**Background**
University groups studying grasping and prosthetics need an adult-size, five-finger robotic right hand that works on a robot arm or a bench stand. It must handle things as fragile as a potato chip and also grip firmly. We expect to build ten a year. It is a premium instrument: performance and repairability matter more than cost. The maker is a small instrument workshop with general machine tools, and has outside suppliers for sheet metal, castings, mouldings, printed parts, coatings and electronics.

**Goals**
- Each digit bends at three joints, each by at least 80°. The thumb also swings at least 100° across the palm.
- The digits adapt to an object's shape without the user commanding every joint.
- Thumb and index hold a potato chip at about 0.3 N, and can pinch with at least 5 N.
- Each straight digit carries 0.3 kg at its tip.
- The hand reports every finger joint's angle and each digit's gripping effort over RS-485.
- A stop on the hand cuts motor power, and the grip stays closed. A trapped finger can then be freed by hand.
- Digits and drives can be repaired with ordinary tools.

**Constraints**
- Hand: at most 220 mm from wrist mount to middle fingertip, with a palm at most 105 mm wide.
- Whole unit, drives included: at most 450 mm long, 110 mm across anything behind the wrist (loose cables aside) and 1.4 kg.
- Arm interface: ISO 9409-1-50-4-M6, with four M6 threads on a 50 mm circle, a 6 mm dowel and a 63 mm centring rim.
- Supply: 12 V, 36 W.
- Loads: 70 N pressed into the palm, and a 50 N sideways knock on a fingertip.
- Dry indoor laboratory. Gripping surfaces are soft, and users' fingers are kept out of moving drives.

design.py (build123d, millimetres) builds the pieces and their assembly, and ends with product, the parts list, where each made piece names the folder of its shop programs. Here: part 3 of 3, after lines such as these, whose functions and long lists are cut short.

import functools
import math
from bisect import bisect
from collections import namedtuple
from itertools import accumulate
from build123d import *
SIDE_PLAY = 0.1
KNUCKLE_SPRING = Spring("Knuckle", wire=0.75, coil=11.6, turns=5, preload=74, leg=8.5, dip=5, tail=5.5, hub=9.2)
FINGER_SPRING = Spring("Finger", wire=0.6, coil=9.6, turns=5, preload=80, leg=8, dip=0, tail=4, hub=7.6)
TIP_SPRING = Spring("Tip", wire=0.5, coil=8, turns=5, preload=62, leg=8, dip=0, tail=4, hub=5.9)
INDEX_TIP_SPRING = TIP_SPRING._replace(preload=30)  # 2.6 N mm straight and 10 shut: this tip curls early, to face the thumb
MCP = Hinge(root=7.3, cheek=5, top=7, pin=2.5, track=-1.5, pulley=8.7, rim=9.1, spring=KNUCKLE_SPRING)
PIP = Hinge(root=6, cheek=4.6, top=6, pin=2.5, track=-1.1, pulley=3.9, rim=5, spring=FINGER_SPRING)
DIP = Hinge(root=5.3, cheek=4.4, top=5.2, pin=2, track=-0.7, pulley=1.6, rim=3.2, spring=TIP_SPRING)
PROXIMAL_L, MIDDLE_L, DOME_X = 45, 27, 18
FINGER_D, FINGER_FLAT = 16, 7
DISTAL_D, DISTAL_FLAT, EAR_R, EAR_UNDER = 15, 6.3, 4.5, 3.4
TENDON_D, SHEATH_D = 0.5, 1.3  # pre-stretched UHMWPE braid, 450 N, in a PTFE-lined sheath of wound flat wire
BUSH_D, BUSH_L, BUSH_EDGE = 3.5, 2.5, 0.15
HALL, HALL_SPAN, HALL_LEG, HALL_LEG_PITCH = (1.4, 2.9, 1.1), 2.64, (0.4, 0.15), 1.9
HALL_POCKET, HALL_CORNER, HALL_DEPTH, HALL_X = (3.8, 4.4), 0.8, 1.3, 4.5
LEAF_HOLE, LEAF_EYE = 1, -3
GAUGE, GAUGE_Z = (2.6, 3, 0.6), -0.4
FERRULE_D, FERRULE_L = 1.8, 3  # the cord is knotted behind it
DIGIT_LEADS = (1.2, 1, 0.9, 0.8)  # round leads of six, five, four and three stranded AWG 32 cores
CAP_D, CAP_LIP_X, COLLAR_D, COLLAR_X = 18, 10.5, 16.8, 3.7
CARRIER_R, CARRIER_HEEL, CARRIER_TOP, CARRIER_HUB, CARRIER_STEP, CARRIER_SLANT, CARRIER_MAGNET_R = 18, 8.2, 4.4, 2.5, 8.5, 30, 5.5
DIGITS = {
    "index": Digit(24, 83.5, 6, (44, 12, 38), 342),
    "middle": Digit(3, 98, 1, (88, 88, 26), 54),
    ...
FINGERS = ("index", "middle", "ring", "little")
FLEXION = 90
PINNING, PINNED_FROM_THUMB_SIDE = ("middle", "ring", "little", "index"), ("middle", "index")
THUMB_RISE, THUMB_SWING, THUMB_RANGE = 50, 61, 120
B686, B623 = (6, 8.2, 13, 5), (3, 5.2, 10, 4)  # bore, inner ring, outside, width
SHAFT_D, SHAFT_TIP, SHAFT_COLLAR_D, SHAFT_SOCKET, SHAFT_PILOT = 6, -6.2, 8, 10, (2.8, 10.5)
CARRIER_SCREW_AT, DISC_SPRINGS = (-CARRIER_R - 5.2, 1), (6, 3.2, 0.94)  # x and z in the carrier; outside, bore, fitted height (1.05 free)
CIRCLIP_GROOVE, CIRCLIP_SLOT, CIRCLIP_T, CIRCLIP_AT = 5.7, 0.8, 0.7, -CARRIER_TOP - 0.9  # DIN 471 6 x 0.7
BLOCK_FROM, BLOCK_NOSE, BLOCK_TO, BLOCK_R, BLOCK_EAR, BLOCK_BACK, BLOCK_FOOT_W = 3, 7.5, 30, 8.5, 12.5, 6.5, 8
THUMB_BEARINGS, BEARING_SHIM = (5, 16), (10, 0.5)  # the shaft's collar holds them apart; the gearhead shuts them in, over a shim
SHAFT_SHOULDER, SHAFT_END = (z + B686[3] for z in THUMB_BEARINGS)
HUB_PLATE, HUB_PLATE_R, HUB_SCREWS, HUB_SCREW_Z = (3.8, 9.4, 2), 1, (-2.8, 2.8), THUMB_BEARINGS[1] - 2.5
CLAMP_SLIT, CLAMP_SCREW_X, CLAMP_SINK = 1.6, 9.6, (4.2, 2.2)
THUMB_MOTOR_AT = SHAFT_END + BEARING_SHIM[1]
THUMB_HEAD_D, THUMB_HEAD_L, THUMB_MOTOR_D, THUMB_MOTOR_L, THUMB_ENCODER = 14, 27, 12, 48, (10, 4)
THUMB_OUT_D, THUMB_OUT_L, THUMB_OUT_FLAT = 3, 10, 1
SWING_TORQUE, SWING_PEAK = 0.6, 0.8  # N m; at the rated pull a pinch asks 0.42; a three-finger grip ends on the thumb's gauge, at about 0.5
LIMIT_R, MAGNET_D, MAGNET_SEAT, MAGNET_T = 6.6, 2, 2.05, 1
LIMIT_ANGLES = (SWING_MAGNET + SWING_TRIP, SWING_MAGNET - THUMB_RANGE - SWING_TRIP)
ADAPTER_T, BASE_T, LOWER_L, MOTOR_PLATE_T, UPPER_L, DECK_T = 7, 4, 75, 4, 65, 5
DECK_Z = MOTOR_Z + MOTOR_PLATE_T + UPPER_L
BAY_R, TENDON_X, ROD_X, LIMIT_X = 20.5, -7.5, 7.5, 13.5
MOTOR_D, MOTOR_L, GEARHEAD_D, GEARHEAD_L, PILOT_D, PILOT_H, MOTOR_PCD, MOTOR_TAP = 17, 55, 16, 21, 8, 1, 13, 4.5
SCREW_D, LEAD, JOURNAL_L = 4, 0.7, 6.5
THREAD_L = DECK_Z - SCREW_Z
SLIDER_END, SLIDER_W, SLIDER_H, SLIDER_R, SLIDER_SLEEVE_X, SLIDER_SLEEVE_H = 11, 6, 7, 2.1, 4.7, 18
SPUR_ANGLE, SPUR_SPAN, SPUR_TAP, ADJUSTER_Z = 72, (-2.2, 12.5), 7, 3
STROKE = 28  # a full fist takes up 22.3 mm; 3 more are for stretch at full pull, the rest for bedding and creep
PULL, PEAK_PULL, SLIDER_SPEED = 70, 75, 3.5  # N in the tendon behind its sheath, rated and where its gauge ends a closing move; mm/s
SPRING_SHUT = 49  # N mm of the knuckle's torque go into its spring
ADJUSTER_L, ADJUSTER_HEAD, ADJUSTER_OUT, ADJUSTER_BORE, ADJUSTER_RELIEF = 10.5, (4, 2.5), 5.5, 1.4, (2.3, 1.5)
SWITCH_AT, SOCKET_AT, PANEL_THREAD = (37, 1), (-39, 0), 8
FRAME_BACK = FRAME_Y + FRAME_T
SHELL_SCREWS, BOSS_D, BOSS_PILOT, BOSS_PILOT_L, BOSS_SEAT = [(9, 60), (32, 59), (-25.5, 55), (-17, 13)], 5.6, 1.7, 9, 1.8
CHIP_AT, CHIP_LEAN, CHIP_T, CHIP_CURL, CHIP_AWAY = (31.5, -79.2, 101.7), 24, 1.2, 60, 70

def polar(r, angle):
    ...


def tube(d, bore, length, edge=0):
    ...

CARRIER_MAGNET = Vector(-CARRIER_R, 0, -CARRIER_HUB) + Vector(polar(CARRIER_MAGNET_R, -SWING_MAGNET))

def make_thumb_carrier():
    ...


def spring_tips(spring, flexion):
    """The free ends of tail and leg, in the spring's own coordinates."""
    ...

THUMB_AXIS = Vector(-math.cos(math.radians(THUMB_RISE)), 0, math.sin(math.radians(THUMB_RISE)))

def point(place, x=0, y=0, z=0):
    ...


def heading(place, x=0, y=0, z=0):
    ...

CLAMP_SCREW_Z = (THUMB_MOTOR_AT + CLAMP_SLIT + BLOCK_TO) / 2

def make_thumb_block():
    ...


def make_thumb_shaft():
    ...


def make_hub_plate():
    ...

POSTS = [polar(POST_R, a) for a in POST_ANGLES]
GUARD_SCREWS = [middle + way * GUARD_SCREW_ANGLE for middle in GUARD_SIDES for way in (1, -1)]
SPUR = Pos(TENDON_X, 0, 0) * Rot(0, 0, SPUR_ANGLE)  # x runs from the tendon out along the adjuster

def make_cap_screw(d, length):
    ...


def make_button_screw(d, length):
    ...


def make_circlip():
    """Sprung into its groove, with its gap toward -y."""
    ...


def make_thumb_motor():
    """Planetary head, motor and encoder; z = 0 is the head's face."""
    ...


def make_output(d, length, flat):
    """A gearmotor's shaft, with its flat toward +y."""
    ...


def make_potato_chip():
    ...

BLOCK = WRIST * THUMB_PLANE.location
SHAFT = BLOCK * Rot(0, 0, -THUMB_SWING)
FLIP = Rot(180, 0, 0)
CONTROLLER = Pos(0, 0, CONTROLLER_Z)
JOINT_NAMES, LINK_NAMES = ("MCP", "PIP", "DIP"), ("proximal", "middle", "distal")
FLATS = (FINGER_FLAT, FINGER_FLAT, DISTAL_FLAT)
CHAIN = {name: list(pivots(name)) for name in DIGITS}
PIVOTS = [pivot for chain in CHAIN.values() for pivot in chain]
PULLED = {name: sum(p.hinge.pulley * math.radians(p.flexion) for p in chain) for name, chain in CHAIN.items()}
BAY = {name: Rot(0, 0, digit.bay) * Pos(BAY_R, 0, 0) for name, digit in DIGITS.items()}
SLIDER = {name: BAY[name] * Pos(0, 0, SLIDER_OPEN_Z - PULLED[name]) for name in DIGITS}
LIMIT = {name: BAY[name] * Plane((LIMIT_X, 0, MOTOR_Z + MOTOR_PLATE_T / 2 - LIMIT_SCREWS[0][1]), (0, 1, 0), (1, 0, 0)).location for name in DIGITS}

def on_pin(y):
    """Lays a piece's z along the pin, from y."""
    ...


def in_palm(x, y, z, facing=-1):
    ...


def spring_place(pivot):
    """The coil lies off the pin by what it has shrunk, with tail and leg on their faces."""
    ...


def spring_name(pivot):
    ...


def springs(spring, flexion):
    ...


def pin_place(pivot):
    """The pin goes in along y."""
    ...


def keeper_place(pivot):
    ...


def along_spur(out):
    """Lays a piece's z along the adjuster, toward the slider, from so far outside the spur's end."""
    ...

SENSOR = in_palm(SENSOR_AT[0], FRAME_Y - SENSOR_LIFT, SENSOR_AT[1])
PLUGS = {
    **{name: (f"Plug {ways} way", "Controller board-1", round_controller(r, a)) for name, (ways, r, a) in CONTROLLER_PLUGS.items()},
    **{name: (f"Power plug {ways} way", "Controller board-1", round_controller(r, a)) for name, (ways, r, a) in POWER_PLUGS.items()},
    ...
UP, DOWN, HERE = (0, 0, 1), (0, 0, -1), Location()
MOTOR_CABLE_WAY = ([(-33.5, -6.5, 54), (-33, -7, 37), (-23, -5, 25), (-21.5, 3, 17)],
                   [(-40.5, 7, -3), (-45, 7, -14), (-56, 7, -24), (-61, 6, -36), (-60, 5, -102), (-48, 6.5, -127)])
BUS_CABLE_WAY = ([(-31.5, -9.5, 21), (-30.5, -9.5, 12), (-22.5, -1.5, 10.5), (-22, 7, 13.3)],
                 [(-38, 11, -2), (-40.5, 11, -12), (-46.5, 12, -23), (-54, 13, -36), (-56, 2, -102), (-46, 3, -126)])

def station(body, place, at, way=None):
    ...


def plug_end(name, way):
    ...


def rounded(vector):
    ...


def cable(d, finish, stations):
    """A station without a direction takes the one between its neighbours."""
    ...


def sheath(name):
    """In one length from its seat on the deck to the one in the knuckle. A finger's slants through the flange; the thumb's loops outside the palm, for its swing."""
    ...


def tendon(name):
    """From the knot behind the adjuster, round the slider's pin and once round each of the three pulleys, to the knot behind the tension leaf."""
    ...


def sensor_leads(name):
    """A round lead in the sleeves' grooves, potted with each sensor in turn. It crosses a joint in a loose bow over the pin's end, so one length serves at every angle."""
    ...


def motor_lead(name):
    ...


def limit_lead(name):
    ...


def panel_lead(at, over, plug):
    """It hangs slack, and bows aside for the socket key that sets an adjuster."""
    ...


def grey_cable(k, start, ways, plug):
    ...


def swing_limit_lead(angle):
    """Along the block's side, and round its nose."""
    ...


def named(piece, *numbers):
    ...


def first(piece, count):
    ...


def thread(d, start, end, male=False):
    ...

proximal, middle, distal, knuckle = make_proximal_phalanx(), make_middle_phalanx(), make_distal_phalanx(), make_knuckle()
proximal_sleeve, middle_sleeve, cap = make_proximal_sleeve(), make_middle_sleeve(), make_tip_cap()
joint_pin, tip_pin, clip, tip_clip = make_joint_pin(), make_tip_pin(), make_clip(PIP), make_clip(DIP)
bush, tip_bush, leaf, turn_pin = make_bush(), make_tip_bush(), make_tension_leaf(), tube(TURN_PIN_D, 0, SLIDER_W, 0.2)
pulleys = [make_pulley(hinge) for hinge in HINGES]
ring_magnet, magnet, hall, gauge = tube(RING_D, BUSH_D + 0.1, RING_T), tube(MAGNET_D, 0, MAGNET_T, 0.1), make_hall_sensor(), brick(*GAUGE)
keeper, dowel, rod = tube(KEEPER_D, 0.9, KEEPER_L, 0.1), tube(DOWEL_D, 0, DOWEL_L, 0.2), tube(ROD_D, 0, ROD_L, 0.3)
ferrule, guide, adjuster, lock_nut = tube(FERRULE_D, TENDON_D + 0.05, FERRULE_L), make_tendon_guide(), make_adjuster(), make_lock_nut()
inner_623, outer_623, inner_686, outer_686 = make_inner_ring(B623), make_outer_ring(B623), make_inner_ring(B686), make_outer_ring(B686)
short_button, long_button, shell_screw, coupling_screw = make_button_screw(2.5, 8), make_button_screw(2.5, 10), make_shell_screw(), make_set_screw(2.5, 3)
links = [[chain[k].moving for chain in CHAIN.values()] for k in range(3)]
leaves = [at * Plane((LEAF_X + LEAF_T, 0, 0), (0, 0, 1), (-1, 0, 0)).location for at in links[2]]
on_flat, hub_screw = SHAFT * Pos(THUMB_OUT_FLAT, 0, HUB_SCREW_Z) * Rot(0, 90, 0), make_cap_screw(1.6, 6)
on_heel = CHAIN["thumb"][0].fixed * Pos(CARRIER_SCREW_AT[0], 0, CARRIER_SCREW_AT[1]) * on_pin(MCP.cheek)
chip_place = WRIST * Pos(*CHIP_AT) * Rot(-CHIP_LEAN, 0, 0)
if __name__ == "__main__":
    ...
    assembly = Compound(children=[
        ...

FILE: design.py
        *[in_palm(x, FRAME_BACK + BOSS_SEAT, z, 1) * shell_screw for x, z in SHELL_SCREWS],  # Shell screw
        BLOCK * make_thumb_block(),  # Thumb block-1
        *[BLOCK * Pos(0, 0, z) * inner_686 for z in THUMB_BEARINGS],  # Thumb bearing inner
        *[BLOCK * Pos(0, 0, z) * outer_686 for z in THUMB_BEARINGS],  # Thumb bearing outer
        BLOCK * Pos(0, 0, SHAFT_END) * tube(B686[2] - SIDE_PLAY, *BEARING_SHIM),  # Bearing shim-1
        BLOCK * Pos(0, 0, THUMB_MOTOR_AT) * FLIP * make_thumb_motor(),  # Thumb motor-1
        SHAFT * Pos(0, 0, THUMB_MOTOR_AT) * Rot(0, 0, 90) * FLIP * make_output(THUMB_OUT_D, THUMB_OUT_L, THUMB_OUT_FLAT),  # Thumb motor shaft-1
        BLOCK * Pos(-CLAMP_SCREW_X, CLAMP_SINK[1] - BLOCK_R, CLAMP_SCREW_Z) * Rot(90, 0, 0) * make_cap_screw(2, 12),  # Clamp screw-1
        SHAFT * make_thumb_shaft(),  # Thumb shaft-1
        on_flat * make_hub_plate(),  # Hub plate-1
        *[on_flat * Pos(0, y, HUB_PLATE[2]) * hub_screw for y in HUB_SCREWS],  # Hub screw
        SHAFT * Pos(0, 0, CARRIER_HUB) * tube(SHAFT_COLLAR_D, SHAFT_D + 0.05, THUMB_BEARINGS[0] - CARRIER_HUB),  # Thumb shim-1
        CHAIN["thumb"][0].fixed * make_thumb_carrier(),  # Thumb carrier-1
        on_heel * tube(*DISC_SPRINGS),  # Clutch spring-1
        on_heel * Pos(0, 0, DISC_SPRINGS[2]) * make_button_screw(3, 10),  # Carrier screw-1
        SHAFT * Pos(0, 0, CIRCLIP_AT) * Rot(0, 0, -90) * make_circlip(),  # Carrier circlip-1
        CHAIN["thumb"][0].fixed * Pos(CARRIER_MAGNET) * magnet,  # Limit magnet-6
        *[CHAIN[name][0].fixed * knuckle for name in FINGERS],  # Knuckle
        *[at * proximal for at in links[0]],  # Proximal phalanx
        *[at * middle for at in links[1]],  # Middle phalanx
        *[at * distal for at in links[2]],  # Distal phalanx
        *[at * proximal_sleeve for at in links[0]],  # Proximal sleeve
        *[at * middle_sleeve for at in links[1]],  # Middle sleeve
        *[at * cap for at in links[2]],  # Tip cap
        *[pin_place(p) * on_pin(-FINGER_FLAT) * joint_pin for p in PIVOTS if p.k < 2],  # Joint pin
        *[at * on_pin(-DISTAL_FLAT) * tip_pin for at in links[2]],  # Tip pin
        *[pin_place(p) * on_pin(FINGER_FLAT + 0.07) * Rot(0, 0, 90) * clip for p in PIVOTS if p.k < 2],  # Clip
        *[at * on_pin(DISTAL_FLAT + 0.07) * Rot(0, 0, 90) * tip_clip for at in links[2]],  # Tip clip
        *[p.fixed * on_pin(y) * bush for p in PIVOTS if p.k < 2 for y in (-p.hinge.cheek, p.hinge.cheek - BUSH_L)],  # Bush
        *[p.fixed * on_pin(y) * tip_bush for p in PIVOTS if p.k == 2 for y in (-DIP.cheek, DIP.cheek - BUSH_L)],  # Tip bush
        *[at * on_pin(MCP.track) * pulleys[0] for at in links[0]],  # Knuckle pulley
        *[at * on_pin(PIP.track) * pulleys[1] for at in links[1]],  # Middle pulley
        *[at * on_pin(DIP.track) * pulleys[2] for at in links[2]],  # Tip pulley
        *springs(KNUCKLE_SPRING, 12),  # Knuckle spring at 12
        *springs(KNUCKLE_SPRING, 44),  # Knuckle spring at 44
        *springs(KNUCKLE_SPRING, 84),  # Knuckle spring at 84
        *springs(KNUCKLE_SPRING, 88),  # Knuckle spring at 88
        *springs(FINGER_SPRING, 12),  # Finger spring at 12
        *springs(FINGER_SPRING, 84),  # Finger spring at 84
        *springs(FINGER_SPRING, 88),  # Finger spring at 88
        *springs(TIP_SPRING, 12),  # Tip spring at 12
        *springs(TIP_SPRING, 26),  # Tip spring at 26
        *springs(INDEX_TIP_SPRING, 38),  # Tip spring at 38
        *springs(TIP_SPRING, 62),  # Tip spring at 62
        *springs(TIP_SPRING, 84),  # Tip spring at 84
        *[keeper_place(p) * keeper for p in PIVOTS],  # Keeper pin
        *[p.fixed * on_pin(0.05 - p.hinge.cheek) * ring_magnet for p in PIVOTS],  # Angle magnet
        *[p.moving * Pos(HALL_X, 0, 0) * on_pin(HALL_DEPTH - HALL[2] - FLATS[p.k]) * hall for p in PIVOTS],  # Angle sensor
        *[BLOCK * Rot(0, 0, a) * Pos(LIMIT_R, 0, BLOCK_FROM + HALL_DEPTH - HALL[2]) * hall for a in LIMIT_ANGLES],  # Swing limit sensor
        *[at * leaf for at in leaves],  # Tension leaf
        *[at * Pos(GAUGE_Z, 0, -GAUGE[2]) * gauge for at in leaves],  # Strain gauge
        *[at * Pos(LEAF_EYE, 0, -FERRULE_L) * ferrule for at in leaves],  # Ferrule
        chip_place * make_potato_chip(),  # Potato chip-1
    ])

    def put(copies, way=UP, travel=30, place=HERE):
        return {"put": [copies] if isinstance(copies, str) else copies, "from": rounded(heading(place, *way)), "travel": travel}

    def group(name, start, *steps):
        return {"group": name, "steps": [{"put": [start] if isinstance(start, str) else start}, *steps]}

    def numbered(kinds):
        """Copy names for pieces in the order in which they stand in the assembly."""
        return [f"{kind}-{kinds[:k + 1].count(kind)}" for k, kind in enumerate(kinds)]

    def bent(angle, *names):
        return {f"{name} MCP": 0 if angle is None else angle - DIGITS[name].pose[0] for name in names}

    AHEAD, BEHIND, LEFT, RIGHT = (1, 0, 0), (-1, 0, 0), (0, -1, 0), (0, 1, 0)
    FRONT, BACK = LEFT, RIGHT
    plug_copies = numbered([kind for kind, _, _ in PLUGS.values()])
    spring_copies = numbered([spring_name(p) for p in PIVOTS])

    def fitted(board, place):
        """A board with its sockets, from either side."""
        sides = {way: [plug for plug, (_, on, at) in zip(plug_copies, PLUGS.values()) if on == board and heading(at, z=1).dot(heading(place, *way)) > 0]
                 for way in (UP, DOWN)}
        return group(board, board, *[put(sockets, way, 10, place) for way, sockets in sides.items() if sockets])

    bodies = {"frame": ["Arm adapter-1", "Base plate-1"],
              "thumb carrier": ["Thumb carrier-1", "Thumb shaft-1", "Thumb motor shaft-1", "Hub plate-1", *first("Hub screw", 2), "Carrier screw-1",
                                "Clutch spring-1", "Carrier circlip-1", "Thumb shim-1", "Limit magnet-6", *first("Thumb bearing inner", 2)]}

    joints = [{"name": "opposition", "type": "hinge", "on": "frame", "moves": "thumb carrier", "at": rounded(point(BLOCK, z=SHAFT_SHOULDER)),
               "axis": rounded(-THUMB_AXIS), "range": [-THUMB_SWING, THUMB_RANGE - THUMB_SWING], "after": bent(0, "thumb")}]
    drives = [{"joint": "opposition", "by": ["Thumb motor-1", "Thumb motor shaft-1"], "rated": SWING_TORQUE, "peak": SWING_PEAK, "speed": 60}]
    joins = [*[[plug, board, "solder"] for plug, (_, board, _) in zip(plug_copies, PLUGS.values())],
             *[[pin, "Palm frame-1", "press"] for pin in first("Dowel", 7)],
             *[[seat, "Deck-1", "press"] for seat in first("Tendon guide", 5)],
             *[[ring, "Thumb shaft-1", "press"] for ring in first("Thumb bearing inner", 2)],
             *[[chip, "Thumb block-1", "glue"] for chip in first("Swing limit sensor", 2)],
             ["Thumb carrier-1", "Thumb shaft-1", "clamp"], ["Thumb motor-1", "Thumb block-1", "clamp"],
             ["Limit magnet-6", "Thumb carrier-1", "glue"], ["Column tie-1", "Lower column-3", "tie"],
             ["Key clip-1", "Wrist post-1", "press"], ["Hex key-1", "Key clip-1", "press"]]
    couples, stops, sprung, bay_steps, seat_steps, late_steps, cheek_steps, pin_steps = [], [], [], [], [], [], {}, {}

    for n, name in enumerate(DIGITS, 1):
        # Motor, coupling, lead screw, slider: 3.8 mN m at 9900 rpm through 33:1 at 80 % give 100 mN m at 300 rpm; 0.7 mm a turn, 3.5 mm/s.
        # At a friction of 0.1 a finger's sheath (80 degrees) passes 87 % of the pull, the thumb's (275) 62 %, and a curled digit's pulleys 85 % on to the gauge.
        # So the thumb's slider pulls 113 N at the rating and 142 N at the cut-off, a finger's 80 and 101 N. Thread and rod are greased:
        # 142 N take 67 mN m at a friction of 0.15, and 91 at 0.21.
        # The pull goes through the screw's shoulder and its bearing into the deck.
        bodies[f"{name} screw"] = [f"Lead screw-{n}", f"Flexion motor shaft-{n}", f"Coupling-{n}", f"Screw bearing inner-{n}",
                                   *named("Coupling screw", 2 * n - 1, 2 * n)]
        bodies[f"{name} slider"] = [f"{piece}-{n}" for piece in ("Slider", "Turning pin", "Adjuster", "Lock nut", "Ferrule", "Limit magnet")]
        joints += [{"name": f"{name} slider", "type": "slide", "on": "frame", "moves": f"{name} slider", "at": rounded(point(SLIDER[name], ROD_X, 0, SLIDER_SLEEVE_H / 2)),
                    "axis": DOWN, "range": [-PULLED[name], STROKE - PULLED[name]]},
                   {"name": f"{name} screw", "type": "hinge", "on": "frame", "moves": f"{name} screw", "at": rounded(point(BAY[name], z=DECK_Z)), "axis": UP}]
        knuckle_angle = DIGITS[name].pose[0]
        couples += [{"follows": f"{name} slider", "drive": f"{name} MCP", "ratio": PULLED[name] / knuckle_angle, "cable": True},
                    {"follows": f"{name} screw", "drive": f"{name} slider", "ratio": 360 / LEAD, "between": [f"Lead screw-{n}", f"Slider-{n}"]}]
        rated, peak = ((pull * MCP.pulley - SPRING_SHUT) / 1000 for pull in (PULL, PEAK_PULL))
        drives.append({"joint": f"{name} MCP", "by": [f"Flexion motor-{n}", f"Flexion motor shaft-{n}"], "rated": rated, "peak": peak,
                       "speed": round(SLIDER_SPEED * knuckle_angle / PULLED[name])})
        joins += [[f"Screw bearing inner-{n}", f"Lead screw-{n}", "press"], [f"Turning pin-{n}", f"Slider-{n}", "press"],
                  [f"Guide rod-{n}", "Motor plate-1", "press"], [f"Limit magnet-{n}", f"Slider-{n}", "glue"]]
        late_steps += [put(f"{piece}-{n}", AHEAD, 35, BAY[name] * SPUR) for piece in ("Lock nut", "Adjuster", "Ferrule")]
        late_steps += [fitted(f"Limit board-{n}", LIMIT[name]), put(f"@Limit board-{n}", AHEAD, 20, BAY[name]),
                       put(f"Notch cover-{n}", AHEAD, 20, BAY[name]), put(named("Limit screw", 2 * n - 1, 2 * n), AHEAD, 20, BAY[name])]
        seat_steps.append(put(f"Coupling screw-{2 * n - 1}", RIGHT, 6, BAY[name]))
        bay_steps += [put(f"Coupling-{n}"), put(f"Guide rod-{n}"),
                      group(f"{name} screw", f"Slider-{n}", put(f"Limit magnet-{n}", AHEAD, 5, BAY[name]),
                            put(f"Turning pin-{n}", RIGHT, 10, BAY[name] * SPUR), put(f"Lead screw-{n}", UP, 50),
                            put([f"Screw bearing inner-{n}", f"Screw bearing outer-{n}"], UP, 10)),
                      put(f"@{name} screw", UP, 60), put(f"Coupling screw-{2 * n}", RIGHT, 6, BAY[name])]

        metal = ["Thumb carrier-1" if name == "thumb" else f"Knuckle-{n}", *[f"{link.capitalize()} phalanx-{n}" for link in LINK_NAMES]]
        for p in CHAIN[name]:
            j, parent, child, joint = 3 * n - 2 + p.k, metal[p.k], metal[p.k + 1], f"{name} {JOINT_NAMES[p.k]}"
            pin, ring = (f"Joint pin-{2 * n - 1 + p.k}", f"Clip-{2 * n - 1 + p.k}") if p.k < 2 else (f"Tip pin-{n}", f"Tip clip-{n}")
            pulley, skin = f"{('Knuckle', 'Middle', 'Tip')[p.k]} pulley-{n}", f"{('Proximal sleeve', 'Middle sleeve', 'Tip cap')[p.k]}-{n}"
            bushes = named("Bush", 4 * n - 3 + 2 * p.k, 4 * n - 2 + 2 * p.k) if p.k < 2 else named("Tip bush", 2 * n - 1, 2 * n)
            pressed = [*bushes, f"Keeper pin-{j}"]
            bodies[p.on] += [*pressed, f"Angle magnet-{j}", spring_copies[j - 1]]
            # pin and pulley turn freely, and are listed with the link that they ride in
            bodies[p.moves] = [child, skin, pin, pulley, ring, f"Angle sensor-{j}"]
            joins += [*[[piece, parent, "press"] for piece in pressed], [f"Angle magnet-{j}", parent, "glue"], [f"Angle sensor-{j}", child, "glue"],
                      [skin, child, "press"]]  # the silicone is stretched on, and its pad or bead drops into the link
            joints.append({"name": joint, "type": "hinge", "on": p.on, "moves": p.moves, "at": rounded(p.fixed.position),
                           "axis": rounded(heading(p.fixed, y=1)), "range": [-p.flexion, FLEXION - p.flexion]})
            if joint == "thumb MCP":  # curled fingers lie in its way, and an empty thumb comes to rest on the palm before its stops
                joints[-1]["after"] = bent(0, *FINGERS)
            stops += [{"joint": joint, "at": at - p.flexion, "between": [child, parent]} for at in (0, FLEXION)]
            # No linkage ties the three joints: springs, weight and contact share out the tendon's travel. In free air knuckle and middle joint
            # close together and the tip curls last, the index's early; when one phalanx is held, those beyond it go on.
            if p.k:
                couples.append({"follows": joint, "drive": f"{name} MCP", "ratio": p.flexion / knuckle_angle, "cable": True})
            tail, leg = (rounded(point(spring_place(p), *tip)) for tip in spring_tips(p.spring, p.flexion))
            sprung.append({"copy": spring_copies[j - 1], "from": [p.on, tail], "to": [p.moves, leg]})
            cheek_steps[name, p.k] = [put(pressed[::2], LEFT, 15, p.fixed), put(pressed[1], RIGHT, 10, p.fixed), put(f"Angle magnet-{j}", LEFT, 10, p.fixed),
                                      put(spring_copies[j - 1], RIGHT, 10, p.fixed), put(pulley, AHEAD, 20, p.fixed)]
            pin_steps[name, p.k] = [put(f"@{p.moves}", AHEAD, 25, p.moving), put(pin, LEFT, 16, pin_place(p)), put(ring, UP, 12, p.moving)]
        bodies[f"{name} distal"] += [f"Tension leaf-{n}", f"Strain gauge-{n}", f"Ferrule-{n + 5}"]
        joins += [[f"Tension leaf-{n}", f"Distal phalanx-{n}", "glue"], [f"Strain gauge-{n}", f"Tension leaf-{n}", "glue"]]

    def phalanges(n, name):
        """Builds a digit from its tip back, and pins it to its knuckle."""
        near, mid, tip = (p.moving for p in CHAIN[name])
        end = group(f"{name} distal", f"Distal phalanx-{n}", put([f"Angle sensor-{3 * n}", f"Tension leaf-{n}"], LEFT, 12, tip),
                    put([f"Strain gauge-{n}", f"Ferrule-{n + 5}"], LEFT, 12, tip), put(f"Tip cap-{n}", AHEAD, 30, tip))
        between = group(f"{name} middle", f"Middle phalanx-{n}", put(f"Angle sensor-{3 * n - 1}", LEFT, 5, mid), cheek_steps[name, 2][0],
                        put(f"Middle sleeve-{n}", AHEAD, 35, mid), *cheek_steps[name, 2][1:], end, *pin_steps[name, 2])
        return [group(f"{name} proximal", f"Proximal phalanx-{n}", put(f"Angle sensor-{3 * n - 2}", LEFT, 5, near), cheek_steps[name, 1][0],
                      put(f"Proximal sleeve-{n}", AHEAD, 50, near), *cheek_steps[name, 1][1:], between, *pin_steps[name, 1]), *pin_steps[name, 0]]

    def knuckle_on_frame(n, name):
        return [group(f"{name} knuckle", f"Knuckle-{n}", *cheek_steps[name, 0][:-1]), put(f"@{name} knuckle", FRONT, 40),
                put(named("Frame screw", 2 * n - 1, 2 * n), BACK, 12)]

    # Studs, set screws, and the screws of motors, hub and carrier go in with thread locker. The bearings' outer rings slip into their seats, so the deck lifts off again.
    # The couplings slide on the motor shafts until the deck is screwed down. Then each slider is lifted until its bearing seats in the deck,
    # and the lower set screw is tightened, so the tendon's pull bypasses the gearhead.
    # Bushes are pressed with a ground steel strip in the pulley slot; the dowels while the bare frame lies on its back on the anvil.
    # With the palm open, the knuckles go on their dowels, the sheaths are seated and the tendons threaded; grey cables and the swing limits' plug go in.
    # The digits are pinned on after the front shell, and plug in from behind, before the back shell.
    # On an arm, the adapter goes on first, and an angled key reaches its five screws between the columns.
    order = [
        {"put": ["Arm adapter-1"]}, group("base", "Base plate-1", put(first("Lower column", 5)), put(first("Sunk screw", 5), DOWN, 15)),
        put("@base"), put(first("Adapter screw", 5)),
        put(first("Controller spacer", 4)), fitted("Controller board-1", CONTROLLER), put("@Controller board-1", UP, 80), put(first("Controller screw", 4)),
        group("drives", "Motor plate-1", *[put([f"Flexion motor-{n}", f"Flexion motor shaft-{n}"], DOWN) for n in range(1, 6)],
              put(first("Motor screw", 10)), put(first("Grommet", 2), UP, 10), *bay_steps),
        put("@drives", UP, 60), put(first("Column stud", 5), UP, 70), put(first("Upper column", 5), UP, 70),
        group("deck", "Deck-1", put(first("Tendon guide", 5)), put(["Stop switch-1", "Supply socket-1"]), put(first("Post stud", 4)), put(first("Wrist post", 4)),
              put("Key clip-1", UP, 40), put("Hex key-1", UP, 15)),
        put("@deck"), put(first("Deck screw", 5), UP, 50), *seat_steps,
        group("wrist", "Palm frame-1", put(first("Dowel", 5), FRONT, 10), put(named("Dowel", 6, 7), DOWN, 10), put("Wrist flange-1", DOWN, 15),
              put(named("Flange screw", 3, 4, 5), DOWN, 15)),
        put("@wrist"), put(first("Flange screw", 2) + named("Sunk screw", 6, 7), UP, 100),
        put(first("Sensor spacer", 2), FRONT), fitted("Sensor board-1", SENSOR), put("@Sensor board-1", FRONT), put(named("Frame screw", 11, 12), FRONT),
        *[step for n, name in enumerate(FINGERS, 1) for step in knuckle_on_frame(n, name)],
        group("thumb drive", "Thumb block-1", put(first("Swing limit sensor", 2), DOWN, 5, BLOCK),
              group("spindle", "Thumb shaft-1", *[put([f"Thumb bearing inner-{n}", f"Thumb bearing outer-{n}"], way, 20, BLOCK) for n, way in ((1, DOWN), (2, UP))],
                    put("Bearing shim-1", UP, 15, BLOCK), put(["Thumb motor-1", "Thumb motor shaft-1"], UP, 25, BLOCK),
                    put("Hub plate-1", AHEAD, 10, SHAFT), put(first("Hub screw", 2), AHEAD, 10, SHAFT)),
              put("@spindle", UP, 40, BLOCK), put("Clamp screw-1", LEFT, 15, BLOCK), put("Thumb shim-1", DOWN, 15, BLOCK),
              group("carrier", "Thumb carrier-1", put("Limit magnet-6", UP, 5, BLOCK), *cheek_steps["thumb", 0]),
              put("@carrier", DOWN, 15, BLOCK), put("Carrier circlip-1", DOWN, 5, BLOCK),
              put("Clutch spring-1", UP, 5, on_heel), put("Carrier screw-1", UP, 12, on_heel)),
        put("@thumb drive", FRONT, 50), put(named("Frame screw", 9, 10), BACK, 12),
        {"put": ["Palm tie-1", "Column tie-1"], "in_place": "tied"},
        {"put": ["Front shell-1"], "path": [[0, 0, 3], [0, -50, 0]]},
        *[step for name in PINNING for step in (cheek_steps[name, 0][-1], *phalanges(FINGERS.index(name) + 1, name))], *phalanges(5, "thumb"),
        *late_steps, put("Back shell-1", BACK, 40), put(first("Shell screw", 4), BACK, 20), put("Guard-1", AHEAD, 55), put("Guard-2", BEHIND, 55),
        *[put(named("Guard screw", 2 * n - 1, 2 * n), (*polar(1, a), 0), 10) for n, a in enumerate(GUARD_SCREWS, 1)],
        put("Potato chip-1", AHEAD, 40),
    ]
    bodies["chip"] = ["Potato chip-1"]
    joints.append({"name": "chip", "type": "slide", "on": "frame", "moves": "chip", "at": rounded(chip_place.position), "axis": AHEAD,
                   "range": [0, CHIP_AWAY], "loose": True})

    def made(name, material, finish, **more):
        return {name: {"folder": name.lower().replace(" ", "_"), "material": material, "finish": finish, **more}}

    HARD_ALLOY, ALLOY, STAINLESS = "aluminium 7075-T6", "aluminium 6061-T6", "stainless steel 303"
    SKIN, CARBON, BLACK, LEAD_COLOUR = "#e2cbbd rubber", "#0c0c0c plastic", "blackened steel", "#b4705c plastic"
    FLEXION_MOTOR = "planetary gear motor 17 mm, coreless, 33:1, 12 V 0.5 A, 300 rpm, 0.1 N m, magnetic encoder"
    THUMB_MOTOR = "planetary gear motor 14 mm, 546:1, 12 V 0.22 A, 10 rpm, 0.6 N m, magnetic encoder"

    product = {
        "name": "Five-finger tendon-driven research hand",
        "yearly": 10,
        "pieces": {
            **made("Arm adapter", ALLOY, "aluminium"),
            **made("Base plate", ALLOY, "aluminium"),
            **made("Motor plate", ALLOY, "aluminium"),
            **made("Deck", ALLOY, "#ececec anodised", threads=[thread(3, (*at, 0), (*at, DECK_T)) for at in POSTS]),
            **made("Wrist flange", ALLOY, "aluminium"),
            **made("Lower column", ALLOY, "aluminium"),
            **made("Upper column", ALLOY, "aluminium"),
            **made("Wrist post", ALLOY, "aluminium"),
            **made("Guard", "aluminium 5052-H32", "aluminium"),
            **made("Notch cover", "aluminium 5052-H32", "aluminium"),
            **made("Key clip", "PA12", CARBON),
            **made("Coupling", HARD_ALLOY, "aluminium"),
            **made("Lead screw", STAINLESS, "stainless steel", threads=[thread(SCREW_D, (0, 0, 0), (0, 0, THREAD_L), True)]),
            **made("Slider", "phosphor bronze", "bronze",
                   threads=[thread(SCREW_D, (0, 0, 0), (0, 0, SLIDER_H)), thread(3, *(rounded(along_spur(out).position) for out in (0, -SPUR_TAP)))]),
            **made("Adjuster", "brass C360", "brass", threads=[thread(3, (0, 0, ADJUSTER_RELIEF[1]), (0, 0, ADJUSTER_L), True)]),
            **made("Tendon guide", "brass C360", "brass"),
            **made("Palm frame", HARD_ALLOY, "#1c1c1e anodised"),
            **made("Front shell", "PA12", CARBON),
            **made("Back shell", "PA12", CARBON),
            **made("Thumb block", HARD_ALLOY, "#1c1c1e anodised"),
            **made("Thumb shaft", STAINLESS, "stainless steel"),
            **made("Hub plate", "stainless spring steel 301", "stainless steel"),
            **made("Thumb carrier", HARD_ALLOY, "#1c1c1e anodised"),
            **made("Knuckle", HARD_ALLOY, "aluminium"),
            **made("Proximal phalanx", HARD_ALLOY, "aluminium"),
            **made("Middle phalanx", HARD_ALLOY, "aluminium"),
            **made("Distal phalanx", HARD_ALLOY, "aluminium"),
            **made("Proximal sleeve", "silicone", SKIN),
            **made("Middle sleeve", "silicone", SKIN),
            **made("Tip cap", "silicone", SKIN),
            **made("Joint pin", "stainless steel 420", "stainless steel"),
            **made("Tip pin", "stainless steel 420", "stainless steel"),
            **made("Bush", "phosphor bronze", "bronze"),
            **made("Tip bush", "phosphor bronze", "bronze"),
            **made("Knuckle pulley", "nickel silver", "nickel"),
            **made("Middle pulley", "nickel silver", "nickel"),
            **made("Tip pulley", "nickel silver", "nickel"),
            # four springs, named once for each angle at which they sit
            **{name: entry for p in PIVOTS for name, entry in made(spring_name(p), "spring steel", "steel", flexible=True).items()},
            **made("Tension leaf", "stainless spring steel 301", "stainless steel"),
            **made("Controller board", "FR4", "green plastic"),
            **made("Sensor board", "FR4", "green plastic"),
            **made("Limit board", "FR4", "green plastic"),
            "Flexion motor": {"bought": FLEXION_MOTOR, "finish": "steel", "material": "steel", "grams": 57,
                              "threads": [thread(2, (0, y, 0), (0, y, -MOTOR_TAP)) for y in (MOTOR_PCD / 2, -MOTOR_PCD / 2)]},
            "Flexion motor shaft": {"bought": FLEXION_MOTOR, "finish": "steel", "material": "steel", "grams": 0.8},
            "Thumb motor": {"bought": THUMB_MOTOR, "finish": "steel", "material": "steel", "grams": 37},
            "Thumb motor shaft": {"bought": THUMB_MOTOR, "finish": "steel", "material": "steel", "grams": 0.7},
            "Screw bearing inner": {"bought": "BEARING 623"},
            "Screw bearing outer": {"bought": "BEARING 623"},
            "Thumb bearing inner": {"bought": "BEARING 686"},
            "Thumb bearing outer": {"bought": "BEARING 686"},
            "Sunk screw": {"bought": "ISO10642 M3x10", "finish": BLACK},
            "Deck screw": {"bought": "ISO4762 M3x12", "finish": BLACK},
            "Flange screw": {"bought": "ISO4762 M3x10", "finish": BLACK},
            "Adapter screw": {"bought": "ISO4762 M3x10", "finish": BLACK},
            "Limit screw": {"bought": "ISO4762 M2x6", "finish": BLACK},
            "Hex key": {"bought": "hexagon key 1.5 mm, arms 45 and 14", "finish": BLACK, "material": "steel"},
            "Motor screw": {"bought": "ISO4762 M2x8", "finish": BLACK},
            "Clamp screw": {"bought": "ISO4762 M2x12", "finish": BLACK},
            "Frame screw": {"bought": "ISO7380 M2.5x8", "finish": BLACK},
            "Controller screw": {"bought": "ISO7380 M2.5x10", "finish": BLACK},
            "Shell screw": {"bought": "TAPPING 2.2x13", "finish": BLACK},
            "Coupling screw": {"bought": "ISO4026 M2.5x3", "finish": BLACK},
            "Hub screw": {"bought": "ISO4762 M1.6x6", "finish": BLACK},
            "Carrier screw": {"bought": "ISO7380 M3x10", "finish": BLACK},
            "Clutch spring": {"bought": "disc spring 6 x 3.2 x 0.3, three nested, 350 N", "finish": BLACK, "material": "spring steel"},
            "Carrier circlip": {"bought": "shaft circlip DIN 471 6 x 0.7, groove 5.7 x 0.8", "finish": BLACK, "material": "spring steel", "flexible": True},
            "Column stud": {"bought": "ISO4026 M3x16", "finish": BLACK},
            "Post stud": {"bought": "ISO4026 M3x12", "finish": BLACK},
            "Guard screw": {"bought": "ISO4762 M2x5", "finish": BLACK},
            "Lock nut": {"bought": "ISO4032 M3"},
            "Clip": {"bought": "DIN6799 1.9"},
            "Tip clip": {"bought": "DIN6799 1.5"},
            "Turning pin": {"bought": "ISO2338 2.5x6"},
            "Dowel": {"bought": "ISO2338 2.5x8"},
            "Guide rod": {"bought": "hardened and ground linear shaft 3 h6 x 70", "finish": "steel", "material": "hardened shaft steel"},
            "Keeper pin": {"bought": "coiled spring pin ISO 8750 1.5 x 8", "finish": BLACK, "material": "spring steel"},
            "Thumb shim": {"bought": "bearing spacer 6 x 8 x 2.5", "finish": "steel", "material": "steel"},
            "Bearing shim": {"bought": "shim ring 10 x 13 x 0.5", "finish": "steel", "material": "steel"},
            "Ferrule": {"bought": "stop sleeve 1.8 x 3 for 0.5 mm cord", "finish": "copper", "material": "copper"},
            "Controller spacer": {"bought": "round spacer M2.5 x 5, bore 2.7, outside 5, nylon", "finish": "white plastic", "material": "PA6"},
            "Sensor spacer": {"bought": "round spacer M2.5 x 3, bore 2.7, outside 5, nylon", "finish": "white plastic", "material": "PA6"},
            "Grommet": {"bought": "rubber grommet, bore 4, for a 6 mm hole in a 4 mm plate", "finish": "black rubber", "material": "rubber"},
            "Palm tie": {"bought": "cable tie 2.5 mm, nylon", "finish": "black plastic", "material": "PA6"},
            "Column tie": {"bought": "cable tie 2.5 mm, nylon", "finish": "black plastic", "material": "PA6"},
            "Limit magnet": {"bought": "MAGNET 2x1"},
            "Angle magnet": {"bought": "ring magnet 8 x 3.6 x 1, magnetised across, neodymium", "finish": "nickel", "grams": 0.3},
            "Angle sensor": {"bought": "linear Hall sensor DRV5055A3, SOT-23, 3.3 V", "finish": "black plastic"},  # linear to 88 mT
            "Swing limit sensor": {"bought": "Hall sensor DRV5033AJ, 6.9 mT, SOT-23, 3.3 V", "finish": "black plastic"},
            "Strain gauge": {"bought": "silicon strain gauge bridge with amplifier, 3.3 V", "finish": "#b8742a plastic"},
            "Plug 4 way": {"bought": "JST SH header and plug, 4 way, 1 A", "finish": "white plastic"},
            "Plug 6 way": {"bought": "JST SH header and plug, 6 way, 1 A", "finish": "white plastic"},
            "Plug 8 way": {"bought": "JST SH header and plug, 8 way, 1 A", "finish": "white plastic"},
            "Power plug 2 way": {"bought": "JST XH header and plug, 2 way, 3 A", "finish": "white plastic"},
            "Power plug 4 way": {"bought": "JST XH header and plug, 4 way, 3 A", "finish": "white plastic"},
            "Stop switch": {"bought": "latching push switch, M8 bush, 24 V 3 A", "finish": "black plastic", "grams": 6,
                            "threads": [thread(PANEL_THREAD, (0, 0, 0), (0, 0, -DECK_T - 1), True)]},
            "Supply socket": {"bought": "circular panel connector M8, 4 pins, 30 V 4 A", "finish": "grey plastic", "grams": 6,
                              "threads": [thread(PANEL_THREAD, (0, 0, 0), (0, 0, -DECK_T - 1), True)]},
            "Potato chip": {"bought": "potato chip", "finish": "#e8e0a8 paint", "grams": 1, "prop": True},
        },
        "bodies": bodies,
        "joins": joins,
        "joints": joints,
        "stops": stops,
        "couples": couples,
        "springs": sprung,
        "drives": drives,
        # An estimate, at the tip of a straight digit.
        "tools": [{"on": f"Tip cap-{n}", "at": rounded(point(at, DOME_X, 0, -CAP_D / 2)), "payload_kg": 0.3} for n, at in enumerate(links[2], 1)],
        # 12 V, 3 A: bench supply, angled plug, supply socket (with the RS-485 pair), controller, 3 A fuse. One board screw grounds the frame.
        # A TVS array beside the supply's plug on the controller clamps the RS-485 pair.
        # Motor rail, 12 V, 2.8 A at most: from the fuse through the two-way plug and the stop switch to six bridges, limited to 0.5 A, the swing's to 0.29 A.
        # 3.3 V, 0.3 A: switching regulator on the controller, ahead of the stop switch; it feeds logic, encoders and sensors.
        # Flexion motors and their encoders: a six-way ribbon each, to their bridge and counter input.
        # Slider limits: two Hall switches on each limit board, a four-way lead to the controller.
        # Thumb motor and its encoder: the first grey cable, to the sixth bridge.
        # 15 angle sensors, 5 tendon gauges, 2 swing limits: stranded leads to the sensor board's multiplexers, then the second grey cable.
        # A closing move ends at the pull that is set, on the tendon's gauge, wherever the digit lands, or when the encoder stands still;
        # the thumb's gauge also stops the fingers that press against it. The limit switches only guard the slider's travel.
        # No brakes: the lead screws lock themselves, and the thumb's motor holds its swing against the fingers.
        "cables": [
            *[cable(TENDON_D, "#a8a8ac plastic", tendon(name)) for name in DIGITS],
            *[cable(SHEATH_D, "white plastic" if name == "thumb" else "#8e8c8c plastic", sheath(name)) for name in DIGITS],
            *[cable(d, LEAD_COLOUR, lead) for name in DIGITS for d, lead in sensor_leads(name)],
            *[cable(DIGIT_LEADS[-1], LEAD_COLOUR, swing_limit_lead(angle)) for angle in LIMIT_ANGLES],
            *[cable(0.9, "grey plastic", lead(name)) for lead in (motor_lead, limit_lead) for name in DIGITS],
            grey_cable(0, station("frame", BLOCK, (-THUMB_ENCODER[0] / 2, 0, THUMB_MOTOR_AT + THUMB_MOTOR_L - THUMB_ENCODER[1] / 2), BEHIND), MOTOR_CABLE_WAY, "opposition"),
            grey_cable(1, plug_end("palm bus", UP), BUS_CABLE_WAY, "bus"),
            cable(3, "black rubber", panel_lead(SOCKET_AT, (*polar(35, 218), 46), "supply")),
            cable(3, "black rubber", panel_lead(SWITCH_AT, (*polar(31, 12), 46), "stop")),
        ],
        "order": order,
        "show": [
            {"move": {**bent(36, "index"), **bent(6, "thumb"), **bent(76, *FINGERS[1:])}, "seconds": 0.5},
            {"move": {"chip": CHIP_AWAY, **bent(62, *FINGERS[1:])}, "seconds": 0.6},
            {"move": {**bent(0, *DIGITS), "opposition": -THUMB_SWING}, "seconds": 2.6},
            {"move": {**bent(42, *FINGERS), **bent(26, "thumb"), "opposition": 25}, "seconds": 1.8},
            {"move": {**bent(36, "index"), **bent(6, "thumb"), **bent(62, *FINGERS[1:]), "opposition": 0}, "seconds": 0.9},
            {"move": {"chip": 0, **bent(76, *FINGERS[1:])}, "seconds": 0.6},
            {"move": bent(None, *DIGITS), "seconds": 0.5},
        ],
        # An estimate: 350 g for the hand and 780 g for wrist and drive pack.
        "spec": {"grams": 1130, "volts": 12, "watts": 36, "mates": [["Arm adapter-1", "PCD 50"]],
                 "loads": [{"on": "Front shell-1", "newtons": 70, "way": BACK},  # a power grasp
                           {"on": "Distal phalanx-1", "newtons": 50, "way": rounded(heading(links[2][0], y=1))}]},  # a knock from the side
    }
